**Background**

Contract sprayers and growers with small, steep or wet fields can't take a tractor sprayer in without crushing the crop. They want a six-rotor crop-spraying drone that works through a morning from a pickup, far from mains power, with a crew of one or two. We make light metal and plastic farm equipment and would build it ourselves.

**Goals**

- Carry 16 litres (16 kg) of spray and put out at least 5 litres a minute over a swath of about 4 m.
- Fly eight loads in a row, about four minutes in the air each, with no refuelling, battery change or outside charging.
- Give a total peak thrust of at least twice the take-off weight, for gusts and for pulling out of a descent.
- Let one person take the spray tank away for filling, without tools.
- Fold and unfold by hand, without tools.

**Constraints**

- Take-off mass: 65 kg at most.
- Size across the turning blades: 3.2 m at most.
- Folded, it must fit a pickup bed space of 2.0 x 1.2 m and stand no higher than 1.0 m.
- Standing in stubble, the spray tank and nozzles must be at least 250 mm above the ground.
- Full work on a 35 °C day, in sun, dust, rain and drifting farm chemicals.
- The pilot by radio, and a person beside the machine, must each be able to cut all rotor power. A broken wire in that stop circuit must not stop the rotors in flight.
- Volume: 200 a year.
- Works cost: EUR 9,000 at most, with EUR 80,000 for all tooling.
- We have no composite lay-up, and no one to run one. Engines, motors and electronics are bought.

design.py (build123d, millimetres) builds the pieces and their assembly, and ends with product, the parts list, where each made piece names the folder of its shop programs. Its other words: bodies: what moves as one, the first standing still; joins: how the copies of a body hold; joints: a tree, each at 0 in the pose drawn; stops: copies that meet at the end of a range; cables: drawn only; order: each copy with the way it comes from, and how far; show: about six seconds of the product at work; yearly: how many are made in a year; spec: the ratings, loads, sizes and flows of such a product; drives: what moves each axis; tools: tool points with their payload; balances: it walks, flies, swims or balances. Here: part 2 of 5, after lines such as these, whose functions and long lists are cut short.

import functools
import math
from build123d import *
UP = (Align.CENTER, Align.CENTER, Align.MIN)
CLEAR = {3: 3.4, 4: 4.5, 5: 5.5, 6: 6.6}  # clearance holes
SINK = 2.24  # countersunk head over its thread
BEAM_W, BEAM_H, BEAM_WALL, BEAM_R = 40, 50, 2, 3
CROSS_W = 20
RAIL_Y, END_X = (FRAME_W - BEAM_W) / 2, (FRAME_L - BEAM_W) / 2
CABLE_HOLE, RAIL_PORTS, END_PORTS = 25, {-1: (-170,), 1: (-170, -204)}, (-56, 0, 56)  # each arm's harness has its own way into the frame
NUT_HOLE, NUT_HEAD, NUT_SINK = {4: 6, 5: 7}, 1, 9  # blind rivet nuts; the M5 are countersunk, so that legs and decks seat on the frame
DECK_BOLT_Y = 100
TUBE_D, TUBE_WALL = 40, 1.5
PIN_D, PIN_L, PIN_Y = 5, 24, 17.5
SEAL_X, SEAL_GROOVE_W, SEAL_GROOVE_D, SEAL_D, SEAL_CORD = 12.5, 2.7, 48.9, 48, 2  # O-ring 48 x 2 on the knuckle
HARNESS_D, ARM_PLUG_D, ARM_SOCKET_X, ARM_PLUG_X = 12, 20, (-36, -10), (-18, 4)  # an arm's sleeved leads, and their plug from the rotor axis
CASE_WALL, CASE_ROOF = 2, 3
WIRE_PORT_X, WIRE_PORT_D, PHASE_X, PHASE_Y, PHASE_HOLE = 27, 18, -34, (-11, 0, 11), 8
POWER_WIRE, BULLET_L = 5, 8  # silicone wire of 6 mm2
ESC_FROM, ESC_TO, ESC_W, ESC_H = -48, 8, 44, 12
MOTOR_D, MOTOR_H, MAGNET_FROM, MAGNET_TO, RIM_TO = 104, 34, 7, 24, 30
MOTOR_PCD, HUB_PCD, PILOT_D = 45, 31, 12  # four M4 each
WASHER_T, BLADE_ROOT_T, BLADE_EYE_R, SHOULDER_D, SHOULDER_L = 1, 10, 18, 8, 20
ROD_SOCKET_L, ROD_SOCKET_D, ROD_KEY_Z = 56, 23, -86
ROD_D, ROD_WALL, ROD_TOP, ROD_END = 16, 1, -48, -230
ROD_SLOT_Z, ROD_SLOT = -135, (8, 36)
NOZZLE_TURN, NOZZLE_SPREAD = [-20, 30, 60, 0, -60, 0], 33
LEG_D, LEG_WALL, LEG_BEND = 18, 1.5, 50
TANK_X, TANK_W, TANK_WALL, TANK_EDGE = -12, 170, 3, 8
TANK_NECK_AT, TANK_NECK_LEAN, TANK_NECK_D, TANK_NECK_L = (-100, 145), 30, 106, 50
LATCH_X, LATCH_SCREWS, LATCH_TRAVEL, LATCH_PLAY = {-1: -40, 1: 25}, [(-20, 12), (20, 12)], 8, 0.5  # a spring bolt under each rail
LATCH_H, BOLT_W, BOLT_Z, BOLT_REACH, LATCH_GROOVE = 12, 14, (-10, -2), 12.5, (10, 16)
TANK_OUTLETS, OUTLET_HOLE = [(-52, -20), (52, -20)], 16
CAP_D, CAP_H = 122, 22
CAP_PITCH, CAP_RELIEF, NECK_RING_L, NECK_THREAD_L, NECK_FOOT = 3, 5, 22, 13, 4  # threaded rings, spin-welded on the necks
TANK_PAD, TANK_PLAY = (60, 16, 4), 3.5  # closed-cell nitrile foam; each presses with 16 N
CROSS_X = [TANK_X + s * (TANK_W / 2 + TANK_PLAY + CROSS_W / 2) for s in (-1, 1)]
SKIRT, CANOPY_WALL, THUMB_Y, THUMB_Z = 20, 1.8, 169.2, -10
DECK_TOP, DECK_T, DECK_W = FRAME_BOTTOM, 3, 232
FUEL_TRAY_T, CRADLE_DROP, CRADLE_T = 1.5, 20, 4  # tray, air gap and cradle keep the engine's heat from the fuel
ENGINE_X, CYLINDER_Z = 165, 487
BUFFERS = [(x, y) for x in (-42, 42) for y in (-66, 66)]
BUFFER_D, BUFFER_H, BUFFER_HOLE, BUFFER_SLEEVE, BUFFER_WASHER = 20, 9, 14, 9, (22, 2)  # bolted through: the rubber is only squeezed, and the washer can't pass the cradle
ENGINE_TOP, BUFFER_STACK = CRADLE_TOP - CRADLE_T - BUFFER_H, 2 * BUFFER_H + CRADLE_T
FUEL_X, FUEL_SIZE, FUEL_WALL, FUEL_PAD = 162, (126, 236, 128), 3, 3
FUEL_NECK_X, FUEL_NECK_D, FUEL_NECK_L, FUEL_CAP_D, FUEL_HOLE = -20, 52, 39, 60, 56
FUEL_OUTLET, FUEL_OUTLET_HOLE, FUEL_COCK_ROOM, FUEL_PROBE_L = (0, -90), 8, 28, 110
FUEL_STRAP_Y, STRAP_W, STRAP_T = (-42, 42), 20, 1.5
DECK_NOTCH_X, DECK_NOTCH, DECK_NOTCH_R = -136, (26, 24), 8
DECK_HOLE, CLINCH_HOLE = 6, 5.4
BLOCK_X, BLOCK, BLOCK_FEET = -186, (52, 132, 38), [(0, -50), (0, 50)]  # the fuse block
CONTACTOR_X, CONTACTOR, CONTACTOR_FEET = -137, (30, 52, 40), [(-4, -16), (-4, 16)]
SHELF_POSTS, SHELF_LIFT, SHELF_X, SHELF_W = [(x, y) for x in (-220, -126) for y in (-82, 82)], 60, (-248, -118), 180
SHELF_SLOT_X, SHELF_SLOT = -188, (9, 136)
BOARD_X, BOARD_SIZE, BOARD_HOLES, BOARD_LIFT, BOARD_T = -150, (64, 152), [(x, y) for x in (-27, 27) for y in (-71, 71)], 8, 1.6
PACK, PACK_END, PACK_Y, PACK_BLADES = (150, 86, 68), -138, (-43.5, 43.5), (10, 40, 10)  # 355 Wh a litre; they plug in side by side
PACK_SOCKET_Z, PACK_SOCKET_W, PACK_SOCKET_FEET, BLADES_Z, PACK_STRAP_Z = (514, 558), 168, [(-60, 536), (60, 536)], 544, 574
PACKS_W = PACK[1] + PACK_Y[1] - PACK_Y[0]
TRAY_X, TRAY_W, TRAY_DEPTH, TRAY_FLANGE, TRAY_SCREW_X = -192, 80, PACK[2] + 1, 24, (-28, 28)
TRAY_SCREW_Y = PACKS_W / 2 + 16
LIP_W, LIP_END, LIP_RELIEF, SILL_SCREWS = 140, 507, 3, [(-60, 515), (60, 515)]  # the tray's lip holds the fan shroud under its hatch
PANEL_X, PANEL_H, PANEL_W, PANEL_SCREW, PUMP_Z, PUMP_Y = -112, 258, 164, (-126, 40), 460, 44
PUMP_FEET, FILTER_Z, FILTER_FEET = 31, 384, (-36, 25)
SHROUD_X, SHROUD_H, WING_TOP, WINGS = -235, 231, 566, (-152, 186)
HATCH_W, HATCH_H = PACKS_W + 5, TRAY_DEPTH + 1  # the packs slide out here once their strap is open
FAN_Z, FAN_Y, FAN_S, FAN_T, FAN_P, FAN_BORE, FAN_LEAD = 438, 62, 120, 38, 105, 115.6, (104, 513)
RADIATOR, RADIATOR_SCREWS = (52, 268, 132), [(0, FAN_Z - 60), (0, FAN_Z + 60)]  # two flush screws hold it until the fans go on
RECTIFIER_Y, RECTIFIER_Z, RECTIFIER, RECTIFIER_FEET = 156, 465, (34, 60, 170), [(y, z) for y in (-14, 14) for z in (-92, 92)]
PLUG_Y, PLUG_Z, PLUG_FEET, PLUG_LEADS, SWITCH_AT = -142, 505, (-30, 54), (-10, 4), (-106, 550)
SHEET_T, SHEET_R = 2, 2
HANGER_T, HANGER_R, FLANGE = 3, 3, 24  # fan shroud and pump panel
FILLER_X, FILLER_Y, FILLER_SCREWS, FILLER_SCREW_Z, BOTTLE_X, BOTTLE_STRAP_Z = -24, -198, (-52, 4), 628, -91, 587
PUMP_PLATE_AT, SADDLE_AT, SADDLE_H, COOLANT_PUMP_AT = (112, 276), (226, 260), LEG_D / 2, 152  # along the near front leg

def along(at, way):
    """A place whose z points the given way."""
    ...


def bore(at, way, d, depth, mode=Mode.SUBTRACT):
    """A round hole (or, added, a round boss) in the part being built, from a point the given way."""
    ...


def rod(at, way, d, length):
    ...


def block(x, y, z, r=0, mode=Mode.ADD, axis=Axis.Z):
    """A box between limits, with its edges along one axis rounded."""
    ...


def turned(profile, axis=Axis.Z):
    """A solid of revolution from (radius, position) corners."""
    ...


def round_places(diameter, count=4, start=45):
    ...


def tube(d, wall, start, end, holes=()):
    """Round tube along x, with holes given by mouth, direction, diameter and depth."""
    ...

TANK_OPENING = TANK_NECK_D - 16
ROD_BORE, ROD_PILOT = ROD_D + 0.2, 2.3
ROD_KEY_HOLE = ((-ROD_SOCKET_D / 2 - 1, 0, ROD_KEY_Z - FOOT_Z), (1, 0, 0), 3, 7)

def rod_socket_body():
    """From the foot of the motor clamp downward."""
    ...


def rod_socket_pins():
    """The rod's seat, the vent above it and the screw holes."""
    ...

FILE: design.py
def make_rod_socket():
    with BuildPart() as socket:
        add(rod_socket_body())
        add(rod_socket_pins(), mode=Mode.SUBTRACT)
        bore(*ROD_KEY_HOLE)
    return socket.part


def make_nozzle_rod():
    with BuildPart() as piece:
        add(tube(ROD_D, ROD_WALL, -ROD_TOP, -ROD_END, [((-ROD_KEY_Z, 0, ROD_D / 2), (0, 0, -1), ROD_PILOT, 3)]))
        with BuildSketch():  # the spray tube enters here
            with Locations((-ROD_SLOT_Z, 0)):
                SlotOverall(ROD_SLOT[1], ROD_SLOT[0])
        extrude(amount=ROD_D, mode=Mode.SUBTRACT)
    return piece.part


# ================================================================ Caps and fuel tank

CAP_WALL, CAP_SEAL_T, CAP_SQUEEZE, CAP_VENT = 3, 2, 0.3, 5  # a valve shuts the vent
CAP_TOP = CAP_H + 1.2


CAP_DEPTH, CAP_GROOVE, CAP_TOOTH = CAP_H - CAP_WALL, 0.3, 1.6
CAP_SEAT = CAP_DEPTH - CAP_SEAL_T


def cap_room(neck):
    """The thread, its relief and the gasket's seat."""
    r, relief = neck / 2, CAP_SEAT - CAP_RELIEF
    return turned([(0, 0), (r, 0), (r, relief), (r + CAP_GROOVE, relief), (r + CAP_GROOVE, CAP_SEAT), (r - CAP_TOOTH, CAP_SEAT), (r - CAP_TOOTH, CAP_DEPTH), (0, CAP_DEPTH)])


def neck_profile(neck, opening):
    """Outside and bore of a threaded ring, from its mouth at z = 0 down to the spigot in the tank's opening."""
    r, spigot, end = neck / 2, opening / 2 - 0.05, -NECK_RING_L - TANK_WALL
    return [(r - 2, 0), (r, -2), (r, -NECK_RING_L), (spigot, -NECK_RING_L), (spigot, end)], [(spigot - 2.5, 0), (spigot - 3, -0.5), (spigot - 3, end)]


def neck_ring(neck, opening):
    outside, inside = neck_profile(neck, opening)
    with BuildPart() as ring:
        add(turned(outside + inside[::-1]))
        add(turned([(neck / 2 - 2, NECK_FOOT - NECK_RING_L), (neck, NECK_FOOT - NECK_RING_L), (neck, -NECK_THREAD_L), (neck / 2 - 2, -NECK_THREAD_L)]), mode=Mode.SUBTRACT)
    return ring.part


def make_tank_neck():
    return neck_ring(TANK_NECK_D, TANK_OPENING)


def make_fuel_neck():
    return neck_ring(FUEL_NECK_D, FUEL_OPENING)


def rib(heading, corners, low, high):
    """A drafted rib in a plane through z, from (radius, height) corners."""
    top = max(z for _, z in corners)
    sides = [Rot(0, 0, heading) * Wire.make_polygon([(r, s * (low + (high - low) * z / top) / 2, z) for r, z in corners]) for s in (-1, 1)]
    return Solid.make_loft(sides)


def tank_cap_outside():
    skirt = TANK_NECK_D / 2 + CAP_WALL + 0.4
    with BuildPart() as cap:
        add(turned([(0, 0), (CAP_D / 2 - 1, 0), (CAP_D / 2 - 1.1, 3), (skirt, 3), (skirt - 0.4, CAP_H - 1.5), (skirt - 2, CAP_H), (32, CAP_H), (30.5, CAP_TOP), (0, CAP_TOP)]))
        for heading in (0, 90, 180, 270):
            add(rib(heading, [(skirt - 2, 0), (CAP_D / 2 + 1, 0), (CAP_D / 2, CAP_H + 4), (40, CAP_H + 4), (30, CAP_H - 1), (skirt - 2, CAP_H - 1)], 4, 3))
        for heading in range(15, 360, 30):
            add(rib(heading, [(skirt - 2, 1), (CAP_D / 2 - 2, 1), (CAP_D / 2 - 3, CAP_H - 4), (skirt - 2, CAP_H - 2)], 3, 2.4))
    return cap.part


def make_tank_cap():
    with BuildPart() as cap:
        add(tank_cap_outside())
        add(cap_room(TANK_NECK_D), mode=Mode.SUBTRACT)
        Hole(CAP_VENT / 2)
    return cap.part


def fuel_cap_outside():
    skirt = FUEL_NECK_D / 2 + CAP_WALL
    with BuildPart() as cap:
        add(turned([(0, 0), (skirt, 0), (skirt - 0.4, CAP_H - 1.5), (skirt - 2, CAP_H), (8, CAP_H), (6.5, CAP_TOP), (0, CAP_TOP)]))
        for heading in range(0, 360, 30):
            add(rib(heading, [(skirt - 2, 0), (FUEL_CAP_D / 2 + 1, 0), (FUEL_CAP_D / 2 + 0.4, CAP_H - 2), (skirt - 2, CAP_H - 1)], 5.6, 4.8))
    return cap.part


def make_fuel_cap():
    with BuildPart() as cap:
        add(fuel_cap_outside())
        add(cap_room(FUEL_NECK_D), mode=Mode.SUBTRACT)
        Hole(CAP_VENT / 2)
    return cap.part


def gasket_outline(neck):
    with BuildSketch() as outline:
        Circle(neck / 2 - CAP_TOOTH + 0.35)
        Circle(neck / 2 - 8, mode=Mode.SUBTRACT)
    return outline.sketch


def make_tank_gasket():
    return plate(gasket_outline(TANK_NECK_D), CAP_SEAL_T)


def make_fuel_gasket():
    return plate(gasket_outline(FUEL_NECK_D), CAP_SEAL_T)


FUEL_Z, FUEL_MOUTH, FUEL_OPENING = DECK_TOP + FUEL_PAD, FUEL_SIZE[2] + FUEL_NECK_L - NECK_RING_L, FUEL_NECK_D - 14
FUEL_SIDE = [(-FUEL_SIZE[0] / 2, 0), (FUEL_SIZE[0] / 2, 0), (FUEL_SIZE[0] / 2, FUEL_SIZE[2] - 40), (FUEL_SIZE[0] / 2 - 18, FUEL_SIZE[2]), (-FUEL_SIZE[0] / 2, FUEL_SIZE[2])]


def fuel_body(wall=0.0):
    with BuildPart() as body:
        with BuildSketch(Plane.XZ):
            Polygon(*FUEL_SIDE, align=None)
            if wall:
                offset(amount=-wall, kind=Kind.INTERSECTION)
        extrude(amount=FUEL_SIZE[1] / 2 - wall, both=True)
        fillet(body.edges(), 14 - wall)
        rod((FUEL_NECK_X, 0, FUEL_SIZE[2] - 10), (0, 0, 1), FUEL_NECK_D - 2 * wall, FUEL_MOUTH - FUEL_SIZE[2] + 10 - wall)
        fillet([e for e in body.edges().filter_by(GeomType.CIRCLE) if abs(e.center().Z - FUEL_SIZE[2] + wall) < 0.01 and abs(e.radius - FUEL_NECK_D / 2 + wall) < 0.01], 1 + wall)
    return body.part


def make_fuel_tank():
    with BuildPart() as tank:
        add(fuel_body())
        add(fuel_body(FUEL_WALL), mode=Mode.SUBTRACT)
        bore((FUEL_NECK_X, 0, FUEL_MOUTH), (0, 0, -1), FUEL_OPENING, 5)
        bore((*FUEL_OUTLET, 0), (0, 0, 1), FUEL_OUTLET_HOLE, 5)
    return tank.part


# ================================================================ Plates. Flat ones are drawn over the frame's middle

def plate(outline, thickness, clinched=()):
    with BuildPart() as piece:
        extrude(outline, amount=thickness, dir=(0, 0, 1))
        for x, y in clinched:
            bore((x, y, 0), (0, 0, 1), CLINCH_HOLE, thickness)
    return piece.part


def holes_at(places, d):
    with Locations(*places):
        Circle(d / 2, mode=Mode.SUBTRACT)


def window(x, y, width, height, r=6):
    with Locations((x, y)):
        RectangleRounded(width, height, r, mode=Mode.SUBTRACT)


def deck_bolts(end):
    return [(x, s * DECK_BOLT_Y) for x in ((-END_X, CROSS_X[0]) if end < 0 else (CROSS_X[1], END_X)) for s in (-1, 1)]


def deck_blank(end):
    """Reaches from under a cross beam to under the end beam."""
    inner, outer = CROSS_X[end > 0] - end * CROSS_W / 2, end * (END_X + 12)
    with BuildSketch() as blank:
        with Locations(((inner + outer) / 2, 0)):
            RectangleRounded(abs(outer - inner), DECK_W, 8)
        holes_at(deck_bolts(end), DECK_HOLE)
    return blank.sketch


TRAY_SCREWS = [(TRAY_X + x, s * TRAY_SCREW_Y) for x in TRAY_SCREW_X for s in (-1, 1)]
PANEL_SCREWS, SHROUD_SCREWS = [(PANEL_SCREW[0], s * PANEL_SCREW[1]) for s in (-1, 1)], deck_bolts(-1)[:2]
BOARD_POSTS = [(BOARD_X + x, y) for x, y in BOARD_HOLES]
DECK_NUTS = TRAY_SCREWS + PANEL_SCREWS
DECK_SINKS = SHELF_POSTS + [(BLOCK_X + x, y) for x, y in BLOCK_FEET] + [(CONTACTOR_X + x, y) for x, y in CONTACTOR_FEET]  # the packs slide under these


def deck_outline():
    with BuildSketch() as outline:
        add(deck_blank(-1))
        for side in (-1, 1):
            window(DECK_NOTCH_X, side * DECK_W / 2, DECK_NOTCH[0], 2 * DECK_NOTCH[1], DECK_NOTCH_R)
        holes_at(DECK_SINKS, CLEAR[4])
    return outline.sketch


def make_deck():
    with BuildPart() as deck:
        add(plate(deck_outline(), DECK_T, DECK_NUTS))
        with Locations(*(along((x, y, 0), (0, 0, -1)) for x, y in DECK_SINKS)):
            CounterSinkHole(CLEAR[4] / 2, SINK * 4 / 2, DECK_T, 90)
    return deck.part


FUEL_COCK = (FUEL_X + FUEL_OUTLET[0], FUEL_OUTLET[1])


def cradle_outline():
    with BuildSketch() as outline:
        add(deck_blank(1))
        holes_at([(ENGINE_X + x, y) for x, y in BUFFERS], BUFFER_HOLE)
        holes_at([FUEL_COCK], FUEL_COCK_ROOM)
        window(ENGINE_X - 22, 0, 116, 100, 4)
    return outline.sketch


def make_engine_cradle():
    return plate(cradle_outline(), CRADLE_T)


def fuel_tray_outline():
    with BuildSketch() as outline:
        add(deck_blank(1))
        holes_at([FUEL_COCK], FUEL_COCK_ROOM)
        for side in (-1, 1):
            for y in FUEL_STRAP_Y:
                window(FUEL_X + side * (FUEL_SIZE[0] + STRAP_T) / 2, y, 5, STRAP_W + 5, 2)
    return outline.sketch


def make_fuel_tray():
    return plate(fuel_tray_outline(), FUEL_TRAY_T)


def pad_outline():
    with BuildSketch() as outline:
        RectangleRounded(FUEL_SIZE[0] - 4, FUEL_SIZE[1] - 14, 10)
        holes_at([FUEL_OUTLET], FUEL_COCK_ROOM)
    return outline.sketch


def make_fuel_pad():  # closed-cell nitrile foam, which bears petrol
    return plate(pad_outline(), FUEL_PAD)


def tank_pad_outline():
    with BuildSketch() as outline:
        RectangleRounded(*TANK_PAD[:2], 4)
    return outline.sketch


def make_tank_pad():
    return plate(tank_pad_outline(), TANK_PAD[2])


def shelf_outline():
    with BuildSketch() as outline:
        with Locations((sum(SHELF_X) / 2, 0)):
            RectangleRounded(SHELF_X[1] - SHELF_X[0], SHELF_W, 8)
        holes_at(SHELF_POSTS, CLEAR[4])
        holes_at(BOARD_POSTS, CLEAR[3])
        window(SHELF_SLOT_X, 0, *SHELF_SLOT, 4)
        window(BOARD_X, 0, 42, 120, 10)
    return outline.sketch


def make_avionics_shelf():
    return plate(shelf_outline(), SHEET_T)


def filler_outline():
    """In x and z of the product, about the screws' height."""
    with BuildSketch() as outline:
        Polygon((-114, -124), (-46, -124), (-46, -14), (14, -14), (14, 16), (-114, 16), align=None)
        fillet(outline.vertices(), 5)
        holes_at([(x, 0) for x in FILLER_SCREWS], CLEAR[4])
        window(BOTTLE_X + 24, BOTTLE_STRAP_Z - FILLER_SCREW_Z, 4, STRAP_W + 5, 1.5)
        window(-56, -88, 8, 50, 3.5)
    return outline.sketch


def make_filler_bracket():
    return plate(filler_outline(), SHEET_T)


SADDLE_SCREWS = [(s * 15, -at) for at in SADDLE_AT for s in (-1, 1)]
COOLANT_SCREWS = [(s * 26, -COOLANT_PUMP_AT - 48) for s in (-1, 1)]


def pump_plate_outline():
    """y runs up the leg from the frame."""
    top, end = PUMP_PLATE_AT
    with BuildSketch() as outline:
        Polygon((-23, -end), (23, -end), (25, -224), (35, -208), (35, -top), (-35, -top), (-35, -208), (-25, -224), align=None)
        fillet(outline.vertices(), 7)
        holes_at(SADDLE_SCREWS, CLEAR[4])
    return outline.sketch


def make_pump_plate():
    return plate(pump_plate_outline(), DECK_T, COOLANT_SCREWS)


BEND_OUT, HANGER_OUT = SHEET_R + SHEET_T, HANGER_R + HANGER_T
DECK_UNDER, SHROUD_FACE = DECK_TOP - DECK_T, SHROUD_X - HANGER_T
FAN_SCREWS = [(s * FAN_Y + a * FAN_P / 2, FAN_Z + b * FAN_P / 2) for s in (-1, 1) for a in (-1, 1) for b in (-1, 1)]
RECTIFIER_SCREWS, PLUG_SCREWS = [(RECTIFIER_Y + y, RECTIFIER_Z + z) for y, z in RECTIFIER_FEET], [(PLUG_Y, PLUG_Z + z) for z in PLUG_FEET]
SHROUD_NUTS, FAN_BUSHES = RECTIFIER_SCREWS + PLUG_SCREWS, [(s * FAN_LEAD[0], FAN_LEAD[1]) for s in (-1, 1)]
PANEL_NUTS = [*((s * PUMP_Y, PUMP_Z + e * PUMP_FEET) for s in (-1, 1) for e in (-1, 1)), *((0, FILTER_Z + z) for z in FILTER_FEET)]
SHROUD_BOLTS, PANEL_BOLTS = [(SHROUD_FACE - x, y, DECK_HOLE) for x, y in SHROUD_SCREWS], [(PANEL_X - x, y, CLEAR[4]) for x, y in PANEL_SCREWS]


def on_hanger(places):
    """The product's y and z on a hanging plate, which is fitted with its flange toward -x."""
    return [(-y, z - DECK_UNDER) for y, z in places]


def hanger(outline, width, bolts, nuts, gap=0):
    """A plate that hangs from z = 0 between x = 0 and -HANGER_T, with a flange toward +x, which a gap may part in two."""
    with BuildPart() as piece:
        with BuildSketch(Plane.XZ) as bend:
            Polygon((-HANGER_T, -HANGER_OUT - 1), (0, -HANGER_OUT - 1), (0, -HANGER_T), (FLANGE, -HANGER_T), (FLANGE, 0), (-HANGER_T, 0), align=None)
            fillet([v for v in bend.vertices() if (v.X, v.Y) == (0, -HANGER_T)], HANGER_R)
            fillet([v for v in bend.vertices() if (v.X, v.Y) == (-HANGER_T, 0)], HANGER_OUT)
        extrude(amount=width / 2, both=True)
        if gap:
            block((-HANGER_T, FLANGE), (-gap / 2, gap / 2), (-HANGER_OUT - 1, 0), mode=Mode.SUBTRACT)
        extrude(Plane.YZ * outline, amount=HANGER_T, dir=(-1, 0, 0))
        for x, y, d in bolts:
            bore((x, y, 0), (0, 0, -1), d, HANGER_T)
        for y, z in on_hanger(nuts):
            bore((0, y, z), (-1, 0, 0), CLINCH_HOLE, HANGER_T)
    return piece.part


def shroud_outline():
    with BuildSketch() as outline:
        (near, far), low, bend = WINGS, DECK_UNDER - SHROUD_H, DECK_UNDER - HANGER_OUT
        Polygon(*on_hanger([(far, low), (-RADIATOR[1] / 2, low), (-RADIATOR[1] / 2, PLUG_Z - 60), (near, PLUG_Z - 40), (near, WING_TOP), (-DECK_W / 2, WING_TOP), (-DECK_W / 2, bend),
                            (DECK_W / 2, bend), (DECK_W / 2, WING_TOP), (far, WING_TOP)]), align=None)
        fillet([v for v in outline.vertices() if v.Y < -10], 6)
        window(0, 0, HATCH_W, 2 * HATCH_H, 1)
        window(-RECTIFIER_Y, RECTIFIER_Z - DECK_UNDER, 38, 160, 8)  # the leads of the rectifier and of the main socket pass through these
        window(-PLUG_Y, PLUG_Z + sum(PLUG_LEADS) / 2 - DECK_UNDER, 13, 30, 6)
        holes_at(on_hanger((s * FAN_Y, FAN_Z) for s in (-1, 1)), FAN_BORE)
        holes_at(on_hanger(FAN_SCREWS + RADIATOR_SCREWS), CLEAR[4])
        holes_at(on_hanger(SILL_SCREWS), CLEAR[5])
        holes_at(on_hanger(FAN_BUSHES), PHASE_HOLE)
        holes_at(on_hanger([SWITCH_AT]), 6.4)
    return outline.sketch


def panel_outline():
    with BuildSketch() as outline:
        Polygon((-56, -PANEL_H), (56, -PANEL_H), (PANEL_W / 2, -170), (PANEL_W / 2, -HANGER_OUT), (-PANEL_W / 2, -HANGER_OUT), (-PANEL_W / 2, -170), align=None)
        fillet([v for v in outline.vertices() if v.Y < -10], 8)
        window(0, -54, 90, 60, 12)
        window(0, -136, 50, 70, 12)
        holes_at(on_hanger(PACK_SOCKET_FEET), CLEAR[4])
    return outline.sketch


def make_fan_shroud():
    with BuildPart() as shroud:
        add(hanger(shroud_outline(), DECK_W, SHROUD_BOLTS, SHROUD_NUTS, HATCH_W))
        with Locations(*(along((0, y, z), (1, 0, 0)) for y, z in on_hanger(RADIATOR_SCREWS))):
            CounterSinkHole(CLEAR[4] / 2, SINK * 4 / 2, HANGER_T, 90)
    return shroud.part


def make_pump_panel():
    return hanger(panel_outline(), PANEL_W, PANEL_BOLTS, PANEL_NUTS)


TRAY_HALF = PACKS_W / 2 + SHEET_R + 0.5
TRAY_WINDOW, TRAY_WINDOW_R = (52, 34), 10
LIP_FACE, LIP_LOW = SHROUD_X - TRAY_X, LIP_END - DECK_UNDER
LIP_ROOT = LIP_FACE + BEND_OUT
LIP_RELIEFS = [(LIP_ROOT, s * (LIP_W + LIP_RELIEF) / 2) for s in (-1, 1)]
LIP_HOLES = [((LIP_FACE, y, z - DECK_UNDER), (1, 0, 0), CLINCH_HOLE, SHEET_T) for y, z in SILL_SCREWS]


def make_battery_tray():
    inner, outer, tip = TRAY_HALF, TRAY_HALF + SHEET_T, TRAY_HALF + TRAY_FLANGE
    half = [(outer, -TRAY_DEPTH - SHEET_T), (outer, -SHEET_T), (tip, -SHEET_T), (tip, 0), (inner, 0), (inner, -TRAY_DEPTH)]
    with BuildPart() as tray:
        with BuildSketch(Plane.YZ) as hat:
            Polygon(*half, *[(-y, z) for y, z in half[::-1]], align=None)
            for corner, radius in ((half[0], BEND_OUT), (half[1], SHEET_R), (half[4], BEND_OUT), (half[5], SHEET_R)):
                fillet([v for v in hat.vertices() if math.dist((abs(v.X), v.Y), corner) < 0.01], radius)
        extrude(amount=TRAY_W / 2, both=True)
        with BuildSketch(Plane.XZ):
            with Locations((0, -TRAY_DEPTH / 2)):
                RectangleRounded(*TRAY_WINDOW, TRAY_WINDOW_R)
        extrude(amount=outer + 1, both=True, mode=Mode.SUBTRACT)
        block((LIP_FACE, LIP_ROOT), (-LIP_W / 2, LIP_W / 2), (LIP_LOW, -TRAY_DEPTH), mode=Mode.SUBTRACT)
        with BuildSketch(Plane.XZ) as lip:
            top, under, back = -TRAY_DEPTH, -TRAY_DEPTH - SHEET_T, LIP_FACE + SHEET_T
            Polygon((LIP_FACE, LIP_LOW), (back, LIP_LOW), (back, under), (0, under), (0, top), (LIP_FACE, top), align=None)
            for corner, radius in (((back, under), SHEET_R), ((LIP_FACE, top), BEND_OUT)):
                fillet([v for v in lip.vertices() if math.dist((v.X, v.Y), corner) < 0.01], radius)
        extrude(amount=LIP_W / 2, both=True)
        with BuildSketch(Plane.XY.offset(top)):
            with Locations(*LIP_RELIEFS):
                SlotCenterToCenter(SHEET_T, LIP_RELIEF)
        extrude(amount=-SHEET_T, mode=Mode.SUBTRACT)
        for hole in LIP_HOLES:
            bore(*hole)
        for x, y in TRAY_SCREWS:
            bore((x - TRAY_X, y, 0), (0, 0, -1), CLEAR[4], SHEET_T)
    return tray.part


# The distribution board's sockets, from its middle
PLUGS = {**{f"arm {n}": (-23, y) for n, y in zip((6, 5, 4, 3, 2, 1), range(-30, 31, 12))}, "current": (-23, -44), "contactor": (-23, 44), "supply": (-23, 59),
         "near fan": (-15, -68), "near pump": (0, -68), "coolant pump": (15, -68), "flow meter": (-8, -55), "packs": (8, -55), "stop": (23, -55),
         "far fan": (-14, 68), "far pump": (0, 68), "engine": (15, 68), "signals": (-11, -32), "power A": (-11, -13), "power B": (-11, 1), "radio": (-11, 37), "hand stop": (-11, 51)}
BOARD_HOLE = 3.2


def make_distribution_board():
    with BuildPart() as board:
        with BuildSketch():
            RectangleRounded(*BOARD_SIZE, 4)
            holes_at(BOARD_HOLES, BOARD_HOLE)
        extrude(amount=BOARD_T)
    return board.part


# ================================================================ Standard parts

SCREW_HEADS = {"ISO4762": {3: (5.5, 3, 2.5), 4: (7, 4, 3), 5: (8.5, 5, 4)}, "ISO7380": {3: (5.7, 1.65, 2), 4: (7.6, 2.2, 2.5), 5: (9.5, 2.75, 3), 6: (10.5, 3.3, 4)}}  # diameter, height, key


def hex_socket(top, key, depth):
    with BuildSketch(Plane.XY.offset(top)) as socket:
        RegularPolygon(key / 2, 6, major_radius=False)
    return extrude(socket.sketch, amount=-depth, mode=Mode.SUBTRACT)


@functools.cache
def make_screw(name):
    """A socket screw by its standard's name, such as ISO4762 M4x12."""
    kind, size = name.split(" M")
    d, length = map(int, size.split("x"))
    shank = [(0, -length), (0.39 * d, -length), (d / 2, 0.12 * d - length), (d / 2, 0)]
    with BuildPart() as screw:
        if kind == "ISO4026":
            add(turned(shank + [(0, 0)]))
            hex_socket(0, d / 2, 1.5)
        elif kind == "ISO10642":
            add(turned(shank[:3] + [(d / 2, -0.62 * d), (SINK * d / 2, 0), (0, 0)]))
            hex_socket(0, (d + 1) / 2, 0.4 * d)
        else:
            head, height, key = SCREW_HEADS[kind][d]
            crown = [(head / 2, 0.9 * height), (0.45 * head, height)] if kind == "ISO4762" else [(head / 2, 0.15 * height), (0.39 * head, 0.68 * height), (0.22 * head + 0.3, height)]
            add(turned(shank + [(head / 2, 0), *crown, (0, height)]))
            hex_socket(height, key, 0.55 * height)
    return screw.part


def make_tapping_screw(d, length):
    with BuildPart() as screw:
        add(turned([(0, -length), (0.2, -length), (d / 2, 0.8 * d - length), (d / 2, 0), (0.95 * d, 0), (0.95 * d, 0.48 * d), (0.62 * d, 0.83 * d), (0, 0.83 * d)]))
        for size in ((d, 0.5), (0.5, d)):
            with Locations((0, 0, 0.83 * d)):
                Box(*size, 0.8 * d, mode=Mode.SUBTRACT)
    return screw.part


def make_lock_nut():
    with BuildPart() as nut:
        with BuildSketch():
            RegularPolygon(3.5, 6, major_radius=False)
        extrude(amount=3.2)
        Cylinder(3.3, 5, align=UP)
        Hole(2)
    return nut.part


RIVET_NUT = {4: (5.9, 9, 10, 4.5, 4.7), 5: (6.9, NUT_SINK, 12, 5.5, 5.6)}  # body, head, length, thread length, neck


def make_rivet_nut(d):
    body, head, length, thread, neck = RIVET_NUT[d]
    rim = [(neck / 2, NUT_HEAD), (head / 2, NUT_HEAD), (head / 2, 0), (body / 2, 0)] if d == 4 else [(neck / 2, 0), (head / 2, 0), (body / 2, (body - head) / 2)]
    return turned(rim + [(body / 2, -length), (d / 2, -length), (d / 2, thread - length), (neck / 2, thread - length)])


def make_standoff(d, flats, length):
    with BuildPart() as post:
        Cylinder(0.59 * flats, length, align=UP)
        chamfer(post.edges().filter_by(GeomType.CIRCLE), 0.08 * flats)
        with BuildSketch():
            RegularPolygon(flats / 2, 6, major_radius=False, rotation=30)
        extrude(amount=length, mode=Mode.INTERSECT)
        for z, way in ((0, 1), (length, -1)):
            bore((0, 0, z), (0, 0, way), d, min(10, length / 2))
    return post.part


def ring(inner, outer, height, z=0.0):
    return turned([(inner / 2, z), (outer / 2, z), (outer / 2, z + height), (inner / 2, z + height)])


def make_washer(inner, outer, thickness):
    return ring(inner, outer, thickness)


def make_clinch_nut():
    return turned([(2, -0.9), (CLINCH_HOLE / 2, -0.9), (CLINCH_HOLE / 2, 0), (3.95, 0), (3.95, 2), (2, 2)])


def make_vent_valve():
    """Lets air in by its duckbill and vapour out under its rim. Its barb lies under the cap's top."""
    r, under = CAP_VENT / 2 + 0.2, CAP_DEPTH - CAP_TOP
    return turned([(0.8, 1), (3.5, 1), (4.5, 0), (r, 0), (r, under), (r + 0.6, under), (r - 0.4, under - 1.5), (0.6, under - 6), (0, under - 6), (0, under - 5), (0.8, under - 2)])


def make_deck_grommet():
    """An open grommet for a notch of the deck, whose edge is y = 0."""
    with BuildPart() as trim:
        for grow, z, thick in ((1.8, -0.9, 0.9), (0, 0, DECK_T), (1.8, DECK_T, 0.9)):
            with BuildSketch(Plane.XY.offset(z)):
                RectangleRounded(DECK_NOTCH[0] + 2 * grow, 2 * (DECK_NOTCH[1] + grow), DECK_NOTCH_R + grow)
                RectangleRounded(DECK_NOTCH[0] - 2.4, 2 * DECK_NOTCH[1] - 2.4, DECK_NOTCH_R - 1.2, mode=Mode.SUBTRACT)
            extrude(amount=thick)
        split(bisect_by=Plane.XZ, keep=Keep.TOP)
    return trim.part


def make_bearing_ring(inner, outer, width):
    return ring(inner, outer, width)


def make_shoulder_screw():
    with BuildPart() as screw:
        add(turned([(0, -11), (2.4, -11), (3, -10.4), (3, -2.6), (2.29, -2.6), (2.29, 0), (4, 0), (4, SHOULDER_L), (6.5, SHOULDER_L), (6.5, SHOULDER_L + 5), (6, SHOULDER_L + 5.5), (0, SHOULDER_L + 5.5)]))
        hex_socket(SHOULDER_L + 5.5, 4, 3.3)
    return screw.part


def make_thumb_screw():
    with BuildPart() as screw:
        add(turned([(0, -16), (1.6, -16), (2, -15.6), (2, 0), (8, 0), (8, 3), (7.5, 3.5), (0, 3.5)]))
        with PolarLocations(8.3, 20):  # knurl
            Cylinder(0.7, 4, align=UP, mode=Mode.SUBTRACT)
    return screw.part


def make_hinge_seal():
    return Solid.make_torus((SEAL_D + SEAL_CORD) / 2, SEAL_CORD / 2)


def make_hinge_pin():
    with BuildPart() as pin:
        Cylinder(PIN_D / 2, PIN_L, align=UP)
        chamfer(pin.edges().filter_by(GeomType.CIRCLE), 1, 0.5)
        Hole(PIN_D / 2 - 1)
        block((-0.3, 0.3), (0, PIN_D), (0, PIN_L), mode=Mode.SUBTRACT)
    return pin.part


def grommet(hole, inside, wall, lip, thick):
    """For a hole in a wall that lies under z = 0."""
    r = hole / 2
    return turned([(inside / 2, thick), (r + lip, thick), (r + lip, 0), (r, 0), (r, -wall), (r + lip, -wall), (r + lip, -wall - thick), (inside / 2, -wall - thick)])


def make_grommet():
    return grommet(CABLE_HOLE, 19, BEAM_WALL, 3, 2)


def make_neck_grommet():
    """Shuts the canopy round the fuel tank's neck, so that spilt petrol runs off outside."""
    return grommet(FUEL_HOLE, FUEL_NECK_D - 0.6, CANOPY_WALL, 3, 1.5)


def band(inside, thickness, width):
    """A closed strap round an outline."""
    with BuildPart() as strap:
        with BuildSketch():
            add(inside)
            offset(amount=thickness)
            add(inside, mode=Mode.SUBTRACT)
        extrude(amount=width / 2, both=True)
    return strap.part


SPRAY_TUBE, SUCTION_TUBE, PUSH_IN, TIE_DROP = 8, 12, 12, TUBE_D / 2 + 4.6  # the tubes go so far into their push-in ports
LOOM_WIRE, LOOM_PITCH, SIGNAL_WIRE = 6, 6.1, 2.2


def make_cable_tie():
    with BuildSketch() as bundle:
        Circle(TUBE_D / 2)
        turn = math.degrees(math.acos((TUBE_D / 2 - 4.6) / TIE_DROP))
        touch = lambda y, r: [(s * r * math.sin(math.radians(turn)), y - r * math.cos(math.radians(turn))) for s in (-1, 1)]
        Polygon(*touch(-TIE_DROP, 4.6), *touch(0, TUBE_D / 2)[::-1], align=None)
        with Locations((0, -TIE_DROP)):
            Circle(4.6)
    with BuildPart() as tie:
        add(band(bundle.sketch, 1.3, 4.8))
        block((-4, 4), (-TIE_DROP - 10.5, -TIE_DROP - 5), (-3.9, 3.9))
    return tie.part


def make_loom_tie():
    with BuildSketch() as bundle:
        RectangleRounded(LOOM_PITCH + LOOM_WIRE, LOOM_PITCH + LOOM_WIRE, LOOM_WIRE / 2)
    with BuildPart() as tie:
        add(band(bundle.sketch, 1.3, 4.8))
        block((-4, 4), (LOOM_PITCH + 0.5, LOOM_PITCH + 6), (-3.9, 3.9))
    return tie.part


def make_battery_strap():
    """Round the packs and the pump panel, so that it draws them into their socket."""
    with BuildSketch() as bundle:
        half, out, back = PACKS_W / 2 + 0.05, PACK_END - PACK[0] - 0.05, PANEL_X + HANGER_T + 0.05
        Polygon((out, -half), (PACK_END, -half), (back, -PANEL_W / 2 - 0.05), (back, PANEL_W / 2 + 0.05), (PACK_END, half), (out, half), align=None)
    return band(bundle.sketch, STRAP_T, STRAP_W)


def make_fuel_strap():
    low = -FUEL_PAD - FUEL_TRAY_T
    with BuildSketch() as bundle:
        Polygon(*[(x, z or low) for x, z in FUEL_SIDE], align=None)
        fillet([v for v in bundle.vertices() if v.Y > 0], 14)
        fillet([v for v in bundle.vertices() if v.Y < 0], 1.5)
    return band(bundle.sketch, STRAP_T, STRAP_W)


BOTTLE = (46, 34, 124)


def make_bottle_strap():
    with BuildSketch() as bundle:
        with Locations((0, (SHEET_T - BOTTLE[1]) / 2)):
            RectangleRounded(BOTTLE[0] + 0.1, BOTTLE[1] + SHEET_T, 0.05)
    return band(bundle.sketch, STRAP_T, STRAP_W)


# ================================================================ Rotor motor: a 9616 outrunner, its inside

MOTOR_BEARINGS, MOTOR_BASE_T = (1, 15), 6.5  # two 6001


def make_motor_base():
    with BuildPart() as base:
        add(turned([(0, -2.5), (PILOT_D / 2 - 0.05, -2.5), (PILOT_D / 2 - 0.05, 0), (41, 0), (45, 3), (45, MOTOR_BASE_T), (17, MOTOR_BASE_T), (17, 23), (14, 23), (14, 15), (12.5, 15),
                    (12.5, 9), (14, 9), (14, 1), (12, 1), (12, 0.6), (0, 0.6)]))
        with Locations(*round_places(MOTOR_PCD)):
            Hole(2)  # M4
        with Locations(*round_places(70, 10, 18)):
            Hole(5.5)  # cooling air
        with BuildSketch():  # the phase wires leave here
            with Locations((PHASE_X, 0)):
                SlotCenterToCenter(PHASE_Y[-1] - PHASE_Y[0], PHASE_HOLE + 4, rotation=90)
        extrude(amount=MOTOR_BASE_T, mode=Mode.SUBTRACT)
    return base.part


def make_motor_stator():
    with BuildPart() as stator:
        add(turned([(17, 13), (32, 13), (32, MAGNET_FROM + 0.5), (48, MAGNET_FROM + 0.5), (48, MAGNET_TO - 0.5), (32, MAGNET_TO - 0.5), (32, 18), (17, 18)]))
        with PolarLocations(43, 36):
            Box(12, 1.6, 60, mode=Mode.SUBTRACT)
    return stator.part


def make_motor_magnets():
    with BuildPart() as yoke:
        add(ring(100.6, MOTOR_D, MAGNET_TO - MAGNET_FROM, MAGNET_FROM))
        with Locations((0, 0, MAGNET_FROM + 0.5)):
            with PolarLocations(49.5, 42):
                Box(2.2, 5.6, 16, align=UP)
    return yoke.part


def make_motor_bell():
    r = MOTOR_D / 2
    with BuildPart() as bell:
        add(turned([(0, 1), (6, 1), (6, 23), (8, 23), (8, 24.5), (20, 24.5), (24, 31), (r - 4, 28.6), (r - 4, MAGNET_TO), (r, MAGNET_TO), (r, RIM_TO - 0.6), (r - 1, RIM_TO + 0.3), (24, MOTOR_H),
                    (PILOT_D / 2, MOTOR_H), (PILOT_D / 2, MOTOR_H + 2.5), (0, MOTOR_H + 2.5)]))
        with Locations((0, 0, MAGNET_TO + 2.6)):
            with PolarLocations(r - 2, 18):  # vents
                Box(6, 12, 2.8, mode=Mode.SUBTRACT)
        with Locations(*round_places(HUB_PCD)):
            Hole(2)  # M4
    return bell.part


def make_speed_controller():
    with BuildPart() as unit:
        block((ESC_FROM, ESC_TO), (-ESC_W / 2, ESC_W / 2), (0, ESC_H), 3)
        for y in PHASE_Y:  # sockets, which the motor's bullet plugs enter as the lid is shut
            bore((PHASE_X, y, ESC_H), (0, 0, -1), POWER_WIRE, BULLET_L)
    return unit.part

def keyed_spigot(mode):
    """The nose of an arm's plug; its flat is the key."""
    with BuildSketch(Plane.YZ.offset(ARM_PLUG_X[0])) as nose:
        Circle(ARM_PLUG_D / 2 - 2)
        with Locations((0, ARM_PLUG_D / 2)):
            Rectangle(ARM_PLUG_D, 8, mode=Mode.SUBTRACT)
    return extrude(nose.sketch, amount=ARM_SOCKET_X[1] - ARM_PLUG_X[0], mode=mode)


def make_arm_socket():
    with BuildPart() as socket:
        rod((ARM_SOCKET_X[0], 0, 0), (1, 0, 0), ARM_PLUG_D, ARM_SOCKET_X[1] - ARM_SOCKET_X[0])
        chamfer(socket.edges().filter_by(GeomType.CIRCLE), 1)
        add(keyed_spigot(Mode.PRIVATE), mode=Mode.SUBTRACT)
    return socket.part


def make_arm_plug():
    with BuildPart() as plug:
        rod((ARM_SOCKET_X[1], 0, 0), (1, 0, 0), ARM_PLUG_D, ARM_PLUG_X[1] - ARM_SOCKET_X[1])
        chamfer(plug.edges().filter_by(GeomType.CIRCLE), 1)
        add(keyed_spigot(Mode.PRIVATE))
    return plug.part


# ================================================================ Spray parts

NOZZLE_FORK, NOZZLE_BRANCH, NOZZLE_CAP_L, NOZZLE_BARB = -46, 24, 19, 14
NOZZLE_WAYS = [Vector(0, s * math.sin(math.radians(NOZZLE_SPREAD)), -math.cos(math.radians(NOZZLE_SPREAD))) for s in (-1, 1)]


def make_nozzle_body():
    with BuildPart() as body:
        add(turned([(0, NOZZLE_BARB), (2.1, NOZZLE_BARB), (2.4, 0), (ROD_D / 2, 0), (ROD_D / 2, 18), (11, 18), (11, 2), (9, 0), (9, -29), (13, -30), (13, -40), (10, -41), (10, NOZZLE_FORK - 4), (0, NOZZLE_FORK - 6)]))
        block((-17, -9), (-5, 5), (8, 17), 2)  # clamp ear
        rod((0, 0, -15), (1, 0, 0), 20, 14)  # drip-stop valve
        rod((13, 0, -15), (1, 0, 0), 29, 14)
        rod((27, 0, -15), (1, 0, 0), 17, 12)
        for y, z in round_places(29, 6, 0):
            rod((13, y, z - 15), (1, 0, 0), 4, 13)
        for way in NOZZLE_WAYS:
            rod((0, 0, NOZZLE_FORK), way, 15, NOZZLE_BRANCH + 8)
        bore((0, 0, NOZZLE_BARB), (0, 0, -1), 3, NOZZLE_BARB - NOZZLE_FORK + 2)
        for way in NOZZLE_WAYS:
            bore((0, 0, NOZZLE_FORK), way, 2.5, NOZZLE_BRANCH + 9)
    return body.part


def make_nozzle_cap():
    with BuildPart() as cap:
        add(turned([(7.5, 0), (13, 0), (13, 11), (10, 13), (9.5, NOZZLE_CAP_L), (4.5, NOZZLE_CAP_L), (4.5, 8), (7.5, 8)]))
        for side in (-1, 1):  # wings
            block(sorted((side * 11, side * 17.5)), (-2, 2), (1, 12), 1.5)
    return cap.part


def make_nozzle_tip():
    with BuildPart() as tip:
        add(turned([(1.5, 8), (4.5, 8), (4.5, NOZZLE_CAP_L + 2), (3, NOZZLE_CAP_L + 4), (0.6, NOZZLE_CAP_L + 4), (0.6, NOZZLE_CAP_L), (1.5, NOZZLE_CAP_L - 1)]))
        block((-0.5, 0.5), (-6, 6), (NOZZLE_CAP_L + 2.5, NOZZLE_CAP_L + 5), mode=Mode.SUBTRACT)
    return tip.part


def make_tube_union():
    return turned([(4, -14), (7.2, -14), (7.2, -3), (5.2, 0), (6.3, 3), (6.3, 13), (3, 13), (3, 0), (4, 0)])


def make_union_collar(bore_d):
    return ring(bore_d, bore_d + 6.5, 2.5)


TEE_OUT, TEE_REACH = 19, 17


def make_spray_tee():
    """A push-in tee on a clip for the leg, which runs along y."""
    with BuildPart() as tee:
        rod((0, -4, 0), (0, 1, 0), LEG_D + 4, 8)
        rod((-TEE_REACH, 0, TEE_OUT), (1, 0, 0), 14, 2 * TEE_REACH)
        rod((0, 0, TEE_OUT), (0, 0, 1), 13.6, TEE_REACH)
        block((-4, 4), (-3.5, 3.5), (9, 15))
        bore((0, -5, 0), (0, 1, 0), LEG_D, 10)
        for way in ((1, 0, 0), (-1, 0, 0), (0, 0, 1)):
            bore((0, 0, TEE_OUT), way, SPRAY_TUBE, TEE_REACH + 1)
    return tee.part


OUTLET_PORT = Vector(0, 26, -18)


def push_in(mouth, way, d, length):
    """A push-in port for a tube of that outside diameter."""
    rod(mouth, way, d + 6, length)
    bore(mouth, way, d, PUSH_IN)


def make_tank_outlet():
    with BuildPart() as outlet:
        add(turned([(5, TANK_WALL), (OUTLET_HOLE / 2, TANK_WALL), (OUTLET_HOLE / 2, 0), (15, 0), (15, -3), (11.5, -3), (11.5, -30), (10, -32), (0, -32), (0, -26), (5, -26)]))
        push_in(OUTLET_PORT, (0, -1, 0), SUCTION_TUBE, 19)
        bore(OUTLET_PORT, (0, -1, 0), 8, OUTLET_PORT.Y)
    return outlet.part


def make_latch_case():
    """Under a rail, from its inner edge, with y outward."""
    with BuildPart() as case:
        block((-13, 13), (-5, 26), (-LATCH_H, 0), 2)
        block((-27, 27), (5, 19), (-3, 0), 6)
        block((-BOLT_W / 2 - 0.05, BOLT_W / 2 + 0.05), (-6, 14 + LATCH_TRAVEL), (BOLT_Z[0] - 0.05, BOLT_Z[1] + 0.05), mode=Mode.SUBTRACT)
        block((-4.1, 4.1), (8, 12 + LATCH_TRAVEL), (-LATCH_H, BOLT_Z[0]), mode=Mode.SUBTRACT)
        for x, y in LATCH_SCREWS:
            bore((x, y, 0), (0, 0, -1), CLEAR[5], 3)
    return case.part


def make_latch_bolt():
    (low, high), tip = BOLT_Z, -BOLT_REACH
    with BuildPart() as bolt:
        with BuildSketch(Plane.YZ):
            Polygon((tip, low), (14, low), (14, high), (tip + high - low - 1, high), (tip, low + 1), align=None)
        extrude(amount=BOLT_W / 2, both=True)
        block((-4, 4), (8, 12), (-LATCH_H - 9, low))  # finger tab
    return bolt.part


PUMP_OUT, PUMP_PORT_Y, PUMP_PORT_Z = 28, 104, 36  # from the panel, the middle and the pump's axis


def make_spray_pump():
    """Its head stands at +y."""
    with BuildPart() as pump:
        rod((-PUMP_OUT, 6, 0), (0, 1, 0), 44, 64)
        block((-PUMP_OUT - 24, -PUMP_OUT + 24), (70, 122), (-24, 24), 8, axis=Axis.Y)
        block((-3, 0), (PUMP_Y - 14, PUMP_Y + 14), (-PUMP_FEET - 7, PUMP_FEET + 7), 5, axis=Axis.X)
        block((-12, -3), (PUMP_Y - 14, PUMP_Y + 14), (-12, 12))
        for side in (-1, 1):
            push_in((-PUMP_OUT, PUMP_PORT_Y, side * PUMP_PORT_Z), (0, 0, -side), SUCTION_TUBE, PUMP_PORT_Z - 10)
        bore((-PUMP_OUT, PUMP_PORT_Y, -PUMP_PORT_Z), (0, 0, 1), 8, 2 * PUMP_PORT_Z)
        bore((-PUMP_OUT, 14, 0), (0, 1, 0), 25, 74)
        bore((-PUMP_OUT, 6, 0), (0, 1, 0), 8, 88)
        for z in (-PUMP_FEET, PUMP_FEET):
            bore((0, PUMP_Y, z), (-1, 0, 0), CLEAR[4], 3)
    return pump.part


def make_stem_reducer():
    """Its stem goes into a pump's outlet, whose mouth is z = 0."""
    r = SPRAY_TUBE / 2
    return turned([(3, -PUSH_IN), (SUCTION_TUBE / 2, -PUSH_IN), (SUCTION_TUBE / 2, 0), (r + 3, 0), (r + 3, PUSH_IN + 2), (r, PUSH_IN + 2), (r, 2), (3, 2)])


def make_pump_rotor():
    with BuildPart() as rotor:
        rod((-PUMP_OUT, 6, 0), (0, 1, 0), 7.95, 87)
        rod((-PUMP_OUT, 14.5, 0), (0, 1, 0), 24, 46)
        rod((-PUMP_OUT - 2, 76, 0), (0, 1, 0), 18, 11.5)  # eccentric for the diaphragms
    return rotor.part


STRAINER_AT, DRAIN_AT, DIRTY_Z, BOWL_Z, RISER_Z, GALLERY = (-42, -66), (-50, 62), -18, -26, 26, 9
FILTER_INLETS = [Vector(-PUMP_OUT, y, -42) for y in (104, 84)]


def make_filter_manifold():
    """About the panel's face. Both inlets and the drain cock lie on the lower gallery, which ends in the strainer's bowl;
    from inside the screen the liquid passes the flow meter, and only then reaches the upper gallery and the two pumps."""
    (x, y), out = STRAINER_AT, -PUMP_OUT
    with BuildPart() as body:
        rod((out, -114, 0), (0, 1, 0), 20, 228)
        rod((out, y, DIRTY_Z), (0, 1, 0), 15, 114 - y)
        rod((x, y, 0), (0, 1, 0), 15, -y)
        block((-3, 0), (-16, 16), (FILTER_FEET[0] - 7, FILTER_FEET[1] + 7), 4, axis=Axis.X)
        block((-52, -3), (-24, 24), (-17, 17), 5, axis=Axis.Y)
        rod((x, y, BOWL_Z), (0, 0, 1), 48, 12 - BOWL_Z)
        rod((out, DRAIN_AT[1], DIRTY_Z), (-1, 0, 0), 14, 30)
        rod((*DRAIN_AT, DIRTY_Z), (0, 0, -1), 13, 74 + DIRTY_Z)
        rod((*DRAIN_AT, -50), (0, 0, -1), 22, 18)
        for inlet in FILTER_INLETS:
            push_in(inlet, (0, 0, 1), SUCTION_TUBE, DIRTY_Z - inlet.Z)
            bore(inlet, (0, 0, 1), 8, DIRTY_Z - inlet.Z)
        for side in (-1, 1):
            push_in((out, side * PUMP_PORT_Y, RISER_Z), (0, 0, -1), SUCTION_TUBE, RISER_Z)
            bore((out, side * PUMP_PORT_Y, 0), (0, 0, 1), 8, RISER_Z)
        bore((out, y - 5, DIRTY_Z), (0, 1, 0), GALLERY, 115 - y)
        bore((out, DRAIN_AT[1], DIRTY_Z), (-1, 0, 0), 6, out - DRAIN_AT[0] + 4)
        bore((*DRAIN_AT, DIRTY_Z), (0, 0, -1), 5, 32)  # down to the cock's ball, which is shut
        bore((out, y, DIRTY_Z), (0, 0, -1), 7, DIRTY_Z - BOWL_Z)
        bore((x, y, 0), (0, 0, -1), 8, -BOWL_Z)
        bore((x, y - 5, 0), (0, 1, 0), GALLERY, 10 - y)
        bore((x, 0, 0), (1, 0, 0), 8, out - x)
        bore((out, -110, 0), (0, 1, 0), GALLERY, 220)
        for z in FILTER_FEET:
            bore((0, 0, z), (-1, 0, 0), CLEAR[4], 3)
    return body.part


def make_strainer_bowl():
    with BuildPart() as bowl:
        add(turned([(0, -32), (21, -32), (23, -29), (23, -22), (20, -21), (20, 0), (18, 0), (18, -30), (0, -30)]))
        add(ring(16, 19, 30, -30))  # the frame of its screen
        for heading in (0, 60, 120):
            with Locations((0, 0, -15)):
                Box(24, 5, 22, rotation=(0, 0, heading), mode=Mode.SUBTRACT)
    return bowl.part


def make_drain_lever():
    with BuildPart() as lever:
        rod((0, 0, 0), (0, 0, -1), 12, 4)
        block((-38, 0), (-4, 4), (-4, -1), 3)
    return lever.part


# ================================================================ Generator set, about the crank's axis at the cylinders' height

ENGINE_H, GENERATOR_D, GENERATOR_Z = ENGINE_TOP - CYLINDER_Z, 106, (-144, -82)
HEAD_Y, JACKET_D, MAIN_BEARINGS = 138, 68, (-46, 34)
HOSE_D, BARB_D, CUFF_L = 18, 12, 12
WATER_TOP, WATER_SIDE = Vector(-24, 128, 56), Vector(-50, 112, -20)  # each cylinder is fed at its side and drained at its top
LOOM_GLAND = Vector(0, 66, -56)
THROTTLE = Vector(-66, -36, 32)
SILENCER_X, TAIL_Z, TAIL_END = 82, 58, 188


def bleed_screw(at):
    with BuildSketch(Plane(at)) as head:
        RegularPolygon(4, 6, major_radius=False)
    extrude(head.sketch, amount=4)


def make_engine():
    with BuildPart() as engine:
        add(turned([(0, -74), (30, -74), (50, -72), (50, -66), (36, -58), (44, -36), (44, 36), (30, 54), (26, ENGINE_H - 6), (0, ENGINE_H - 6)]))
        block((-54, 54), (-78, 78), (ENGINE_H - 6, ENGINE_H), 12)
        for x, y in BUFFERS:
            rod((x, y, ENGINE_H - 20), (0, 0, 1), 16, 15)
        for side in (-1, 1):
            r = JACKET_D / 2
            add(along((0, 0, 0), (0, side, 0)) * turned([(0, 30), (r + 3, 30), (r + 3, 50), (r - 2, 52), (r - 2, 108), (r, 110), (r, HEAD_Y - 14), (r - 8, HEAD_Y - 3), (11, HEAD_Y), (8, HEAD_Y + 8), (0, HEAD_Y + 8)]))
            rod((0, side * WATER_TOP.Y, 16), (0, 0, 1), 18, WATER_TOP.Z - 8)
            rod((WATER_TOP.X, side * WATER_TOP.Y, WATER_TOP.Z), (1, 0, 0), BARB_D, 22)
            bleed_screw((0, side * WATER_TOP.Y, WATER_TOP.Z + 8))
            rod((WATER_SIDE.X - 8, side * WATER_SIDE.Y, 4), (1, 0, 0), 16, 32)
            rod((WATER_SIDE.X, side * WATER_SIDE.Y, WATER_SIDE.Z), (0, 0, 1), BARB_D, 24)
            for x, z in round_places(46):  # head bolts
                rod((x, side * (HEAD_Y - 4), z), (0, side, 0), 8, 6)
            block((20, 42), sorted((side * 56, side * 92)), (-16, 16), 4, axis=Axis.X)  # exhaust flange
        block((-84, -30), (-18, 18), (THROTTLE.Z - 18, THROTTLE.Z + 18), 6, axis=Axis.X)  # reed box
        rod(THROTTLE + Vector(0, -22, 0), (0, 1, 0), 35, 44)
        block((THROTTLE.X - 11, THROTTLE.X + 11), (THROTTLE.Y - 12, THROTTLE.Y + 30), (THROTTLE.Z + 10, THROTTLE.Z + 22))
        bore(THROTTLE + Vector(0, -22, 0), (0, 1, 0), 27, 56)
        bore(THROTTLE + Vector(0, 0, -16), (0, 0, 1), 5, 40)
        block((-82, -40), (30, 74), (30, 66), 4)  # ignition and fuel pump
        block((-50, -24), (20, 40), (20, 36))
        rod(LOOM_GLAND, (0, -1, 0), 20, 42)  # it carries the leads out beyond the generator's rim
        rod(THROTTLE + Vector(23, 0, 16), (-1, 0, 0), 5.6, 13)  # fuel barb
        for x, y in BUFFERS:
            bore((x, y, ENGINE_H), (0, 0, -1), 6, 20)  # M6
        bore((0, 0, -34), (0, 0, 1), 76, 68)  # crank chamber
        bore((0, 0, -74), (0, 0, 1), 20.4, 124)
        for z in MAIN_BEARINGS:
            bore((0, 0, z), (0, 0, 1), 42, 12)
        bore((0, -100, 0), (0, 1, 0), 46, 200)
    return engine.part


def make_generator_stator():
    with BuildPart() as stator:
        add(turned([(11, -74), (20, -74), (20, -90), (45.5, -90), (45.5, -130), (11, -130)]))
        with Locations((0, 0, -110)):
            with PolarLocations(40, 24):
                Box(14, 2.4, 42, mode=Mode.SUBTRACT)
    return stator.part


def make_generator_rotor():
    (low, high), r = GENERATOR_Z, GENERATOR_D / 2
    with BuildPart() as rotor:
        add(turned([(10, low), (r - 4, low), (r, low + 4), (r, high), (46.5, high), (46.5, low + 8), (10, low + 8)]))
        with Locations(*round_places(64, 8)):
            Hole(7)
    return rotor.part


def make_crankshaft():
    with BuildPart() as crank:
        for low, high in ((GENERATOR_Z[0], -24), (24, 46)):
            rod((0, 0, low), (0, 0, 1), 20, high - low)
        for z in (-32, -4, 24):
            rod((0, 0, z), (0, 0, 1), 66, 8)
        for side in (-1, 1):
            rod((0, side * 18.5, 0), (0, 0, side), 18, 28)
    return crank.part


def make_silencer():
    with BuildPart() as can:
        with BuildSketch(Plane.XY.offset(-104)):
            with Locations((SILENCER_X, 0)):
                SlotOverall(120, 54, rotation=90)
        extrude(amount=184)
        fillet(can.edges().filter_by(Axis.Z, reverse=True), 10)
        with BuildSketch(Plane.XY.offset(-62)):  # seam
            with Locations((SILENCER_X, 0)):
                SlotOverall(128, 62, rotation=90)
        extrude(amount=5)
        for side in (-1, 1):  # headers
            with BuildLine() as path:
                FilletPolyline((42, side * 74), (SILENCER_X, side * 74), (SILENCER_X, side * 40), radius=20)
            with BuildSketch(Plane((42, side * 74, 0), z_dir=(1, 0, 0))):
                Circle(13)
            sweep(path=path.line)
        rod((SILENCER_X, 0, TAIL_Z), (1, 0, 0), 32, TAIL_END - SILENCER_X)
        with BuildSketch(Plane.XY.offset(-96)):
            with Locations((SILENCER_X, 0)):
                SlotOverall(114, 48, rotation=90)
        extrude(amount=170, mode=Mode.SUBTRACT)
        bore((SILENCER_X, 0, TAIL_Z), (1, 0, 0), 29, TAIL_END - SILENCER_X)
    return can.part


def make_plug_cap():
    with BuildPart() as cap:
        add(turned([(0, 0), (8, 0), (8, 14), (6, 17), (0, 17)]))
        rod((0, 0, 9), (-1, 0, 0), 11, 30)
    return cap.part


def make_air_filter():
    with BuildPart() as cone:
        add(turned([(13.5, 0), (18, 0), (18, 6), (21, 7), (18, 40), (16, 43), (0, 43), (0, 40), (13.5, 38)]))
    return cone.part


def make_throttle_servo():
    with BuildPart() as servo:
        block((-10, 10), (-10, 30), (22, 56), 2)
        bore((0, 0, 22), (0, 0, 1), 5, 8)
    return servo.part


def make_throttle_valve():
    with BuildPart() as valve:
        rod((0, 0, -15.5), (0, 0, 1), 4.95, 45)
        rod((0, -0.6, 0), (0, 1, 0), 26.6, 1.2)
    return valve.part


def make_buffer_rubber():
    """One of a pair, as squeezed; its spigot lies in the cradle's hole, under z = 0."""
    r, spigot = BUFFER_SLEEVE / 2, BUFFER_HOLE / 2
    return turned([(r, -CRADLE_T / 2), (spigot, -CRADLE_T / 2), (spigot, 0), (BUFFER_D / 2, 0), (BUFFER_D / 2, BUFFER_H), (r, BUFFER_H)])


FUEL_BARB = -34


def make_fuel_outlet():
    """The cock, with the level probe standing over its inlet."""
    r = FUEL_OUTLET_HOLE / 2
    with BuildPart() as cock:
        add(turned([(0, FUEL_PROBE_L), (r - 0.5, FUEL_PROBE_L), (r - 0.5, FUEL_WALL), (r, FUEL_WALL), (r, 0), (9, 0), (9, -3), (6, -3), (6, -22), (2.8, -22), (2.6, FUEL_BARB), (1.8, FUEL_BARB), (1.8, 8), (0, 8)]))
        bore((-r, 0, 5), (1, 0, 0), 3, 2 * r)
        rod((0, -4, -14), (0, -1, 0), 7, 4)
        block((-1.5, 1.5), (-13, -8), (-22, -6), 1, axis=Axis.Y)  # its handle
    return cock.part


# ================================================================ Cooling

RADIATOR_PORT_X = RADIATOR[0] + 14
RADIATOR_PORTS = {"pump": (-122, -56), "far in": (144, 56), "far out": (164, 22), "near in": (-146, 22)}  # y and z, in the order of the flow; each row of tubes is one pass


def make_radiator():
    """From the shroud toward +x."""
    deep, wide, high = RADIATOR
    with BuildPart() as core:
        block((0, deep), (-wide / 2, wide / 2), (-high / 2, high / 2), 4)
        with Locations(*[(deep / 2, 0, z) for z in range(-42, 43, 12)]):  # air ways between the tubes
            Box(deep + 2, wide - 36, 8, mode=Mode.SUBTRACT)
        for y, z in FAN_SCREWS + RADIATOR_SCREWS:
            bore((0, y, z - FAN_Z), (1, 0, 0), 4, 11)  # M4
        for y, z in RADIATOR_PORTS.values():
            side = math.copysign(1, y)
            rod((deep - 10, y + side * 8, z), (0, -side, 0), 16, abs(y) + 20 - wide / 2)
            rod((deep - 10, y, z), (1, 0, 0), BARB_D, RADIATOR_PORT_X - deep + 10)
        for x in (deep / 4, 3 * deep / 4):
            bleed_screw((x, wide / 2 - 9, high / 2))
    return core.part


FAN_HUB, FAN_ARM = 56, 3.4


def make_fan_frame():
    with BuildPart() as frame:
        with BuildSketch(Plane.XY, Plane.XY.offset(FAN_T - 4)):
            RectangleRounded(FAN_S, FAN_S, 6.3)
        extrude(amount=4)
        Cylinder(FAN_S / 2 - 0.2, FAN_T, align=UP)
        with GridLocations(FAN_P, FAN_P, 2, 2):
            Cylinder(4.5, FAN_T, align=UP)
            Hole(2.15)
        Hole(FAN_BORE / 2)
        Cylinder(FAN_HUB / 2, FAN_ARM, align=UP)
        with PolarLocations(39, 4):
            Box(39, 4.4, FAN_ARM, align=UP)
        Cylinder(4, 26, align=UP)
    return frame.part


GUARD_WIRE = 1.6


def make_fan_guard():
    with BuildPart() as guard:
        with BuildSketch():
            for heading in (45, 135):
                Rectangle(FAN_P * math.sqrt(2), GUARD_WIRE, rotation=heading)
            with GridLocations(FAN_P, FAN_P, 2, 2):
                Circle(3.9)
                Circle(2.3, mode=Mode.SUBTRACT)
        extrude(amount=GUARD_WIRE)
        with Locations((0, 0, GUARD_WIRE + 0.4)):
            for radius in range(7, 60, 8):
                Torus(radius, GUARD_WIRE / 2)
    return guard.part


def make_wire_bush():
    return grommet(PHASE_HOLE, POWER_WIRE, CASE_ROOF, 1.2, 1)


def make_fan_rotor():
    with BuildPart() as rotor:
        add(turned([(4.02, FAN_ARM + 0.1), (FAN_HUB / 2, FAN_ARM + 0.1), (FAN_HUB / 2, FAN_T - 2), (FAN_HUB / 2 - 1.5, FAN_T - 0.5), (0, FAN_T - 0.5), (0, 26), (4.02, 26)]))
        for k in range(7):
            ends = [Plane((r, 0, (FAN_T + FAN_ARM) / 2), (0, math.cos(math.radians(lean)), math.sin(math.radians(lean))), (1, 0, 0)) * Wire.make_rect(chord, 1.4) for r, lean, chord in ((23, 56, 30), (53.5, 40, 42))]
            add(Rot(0, 0, 360 / 7 * k) * Solid.make_loft(ends))
    return rotor.part
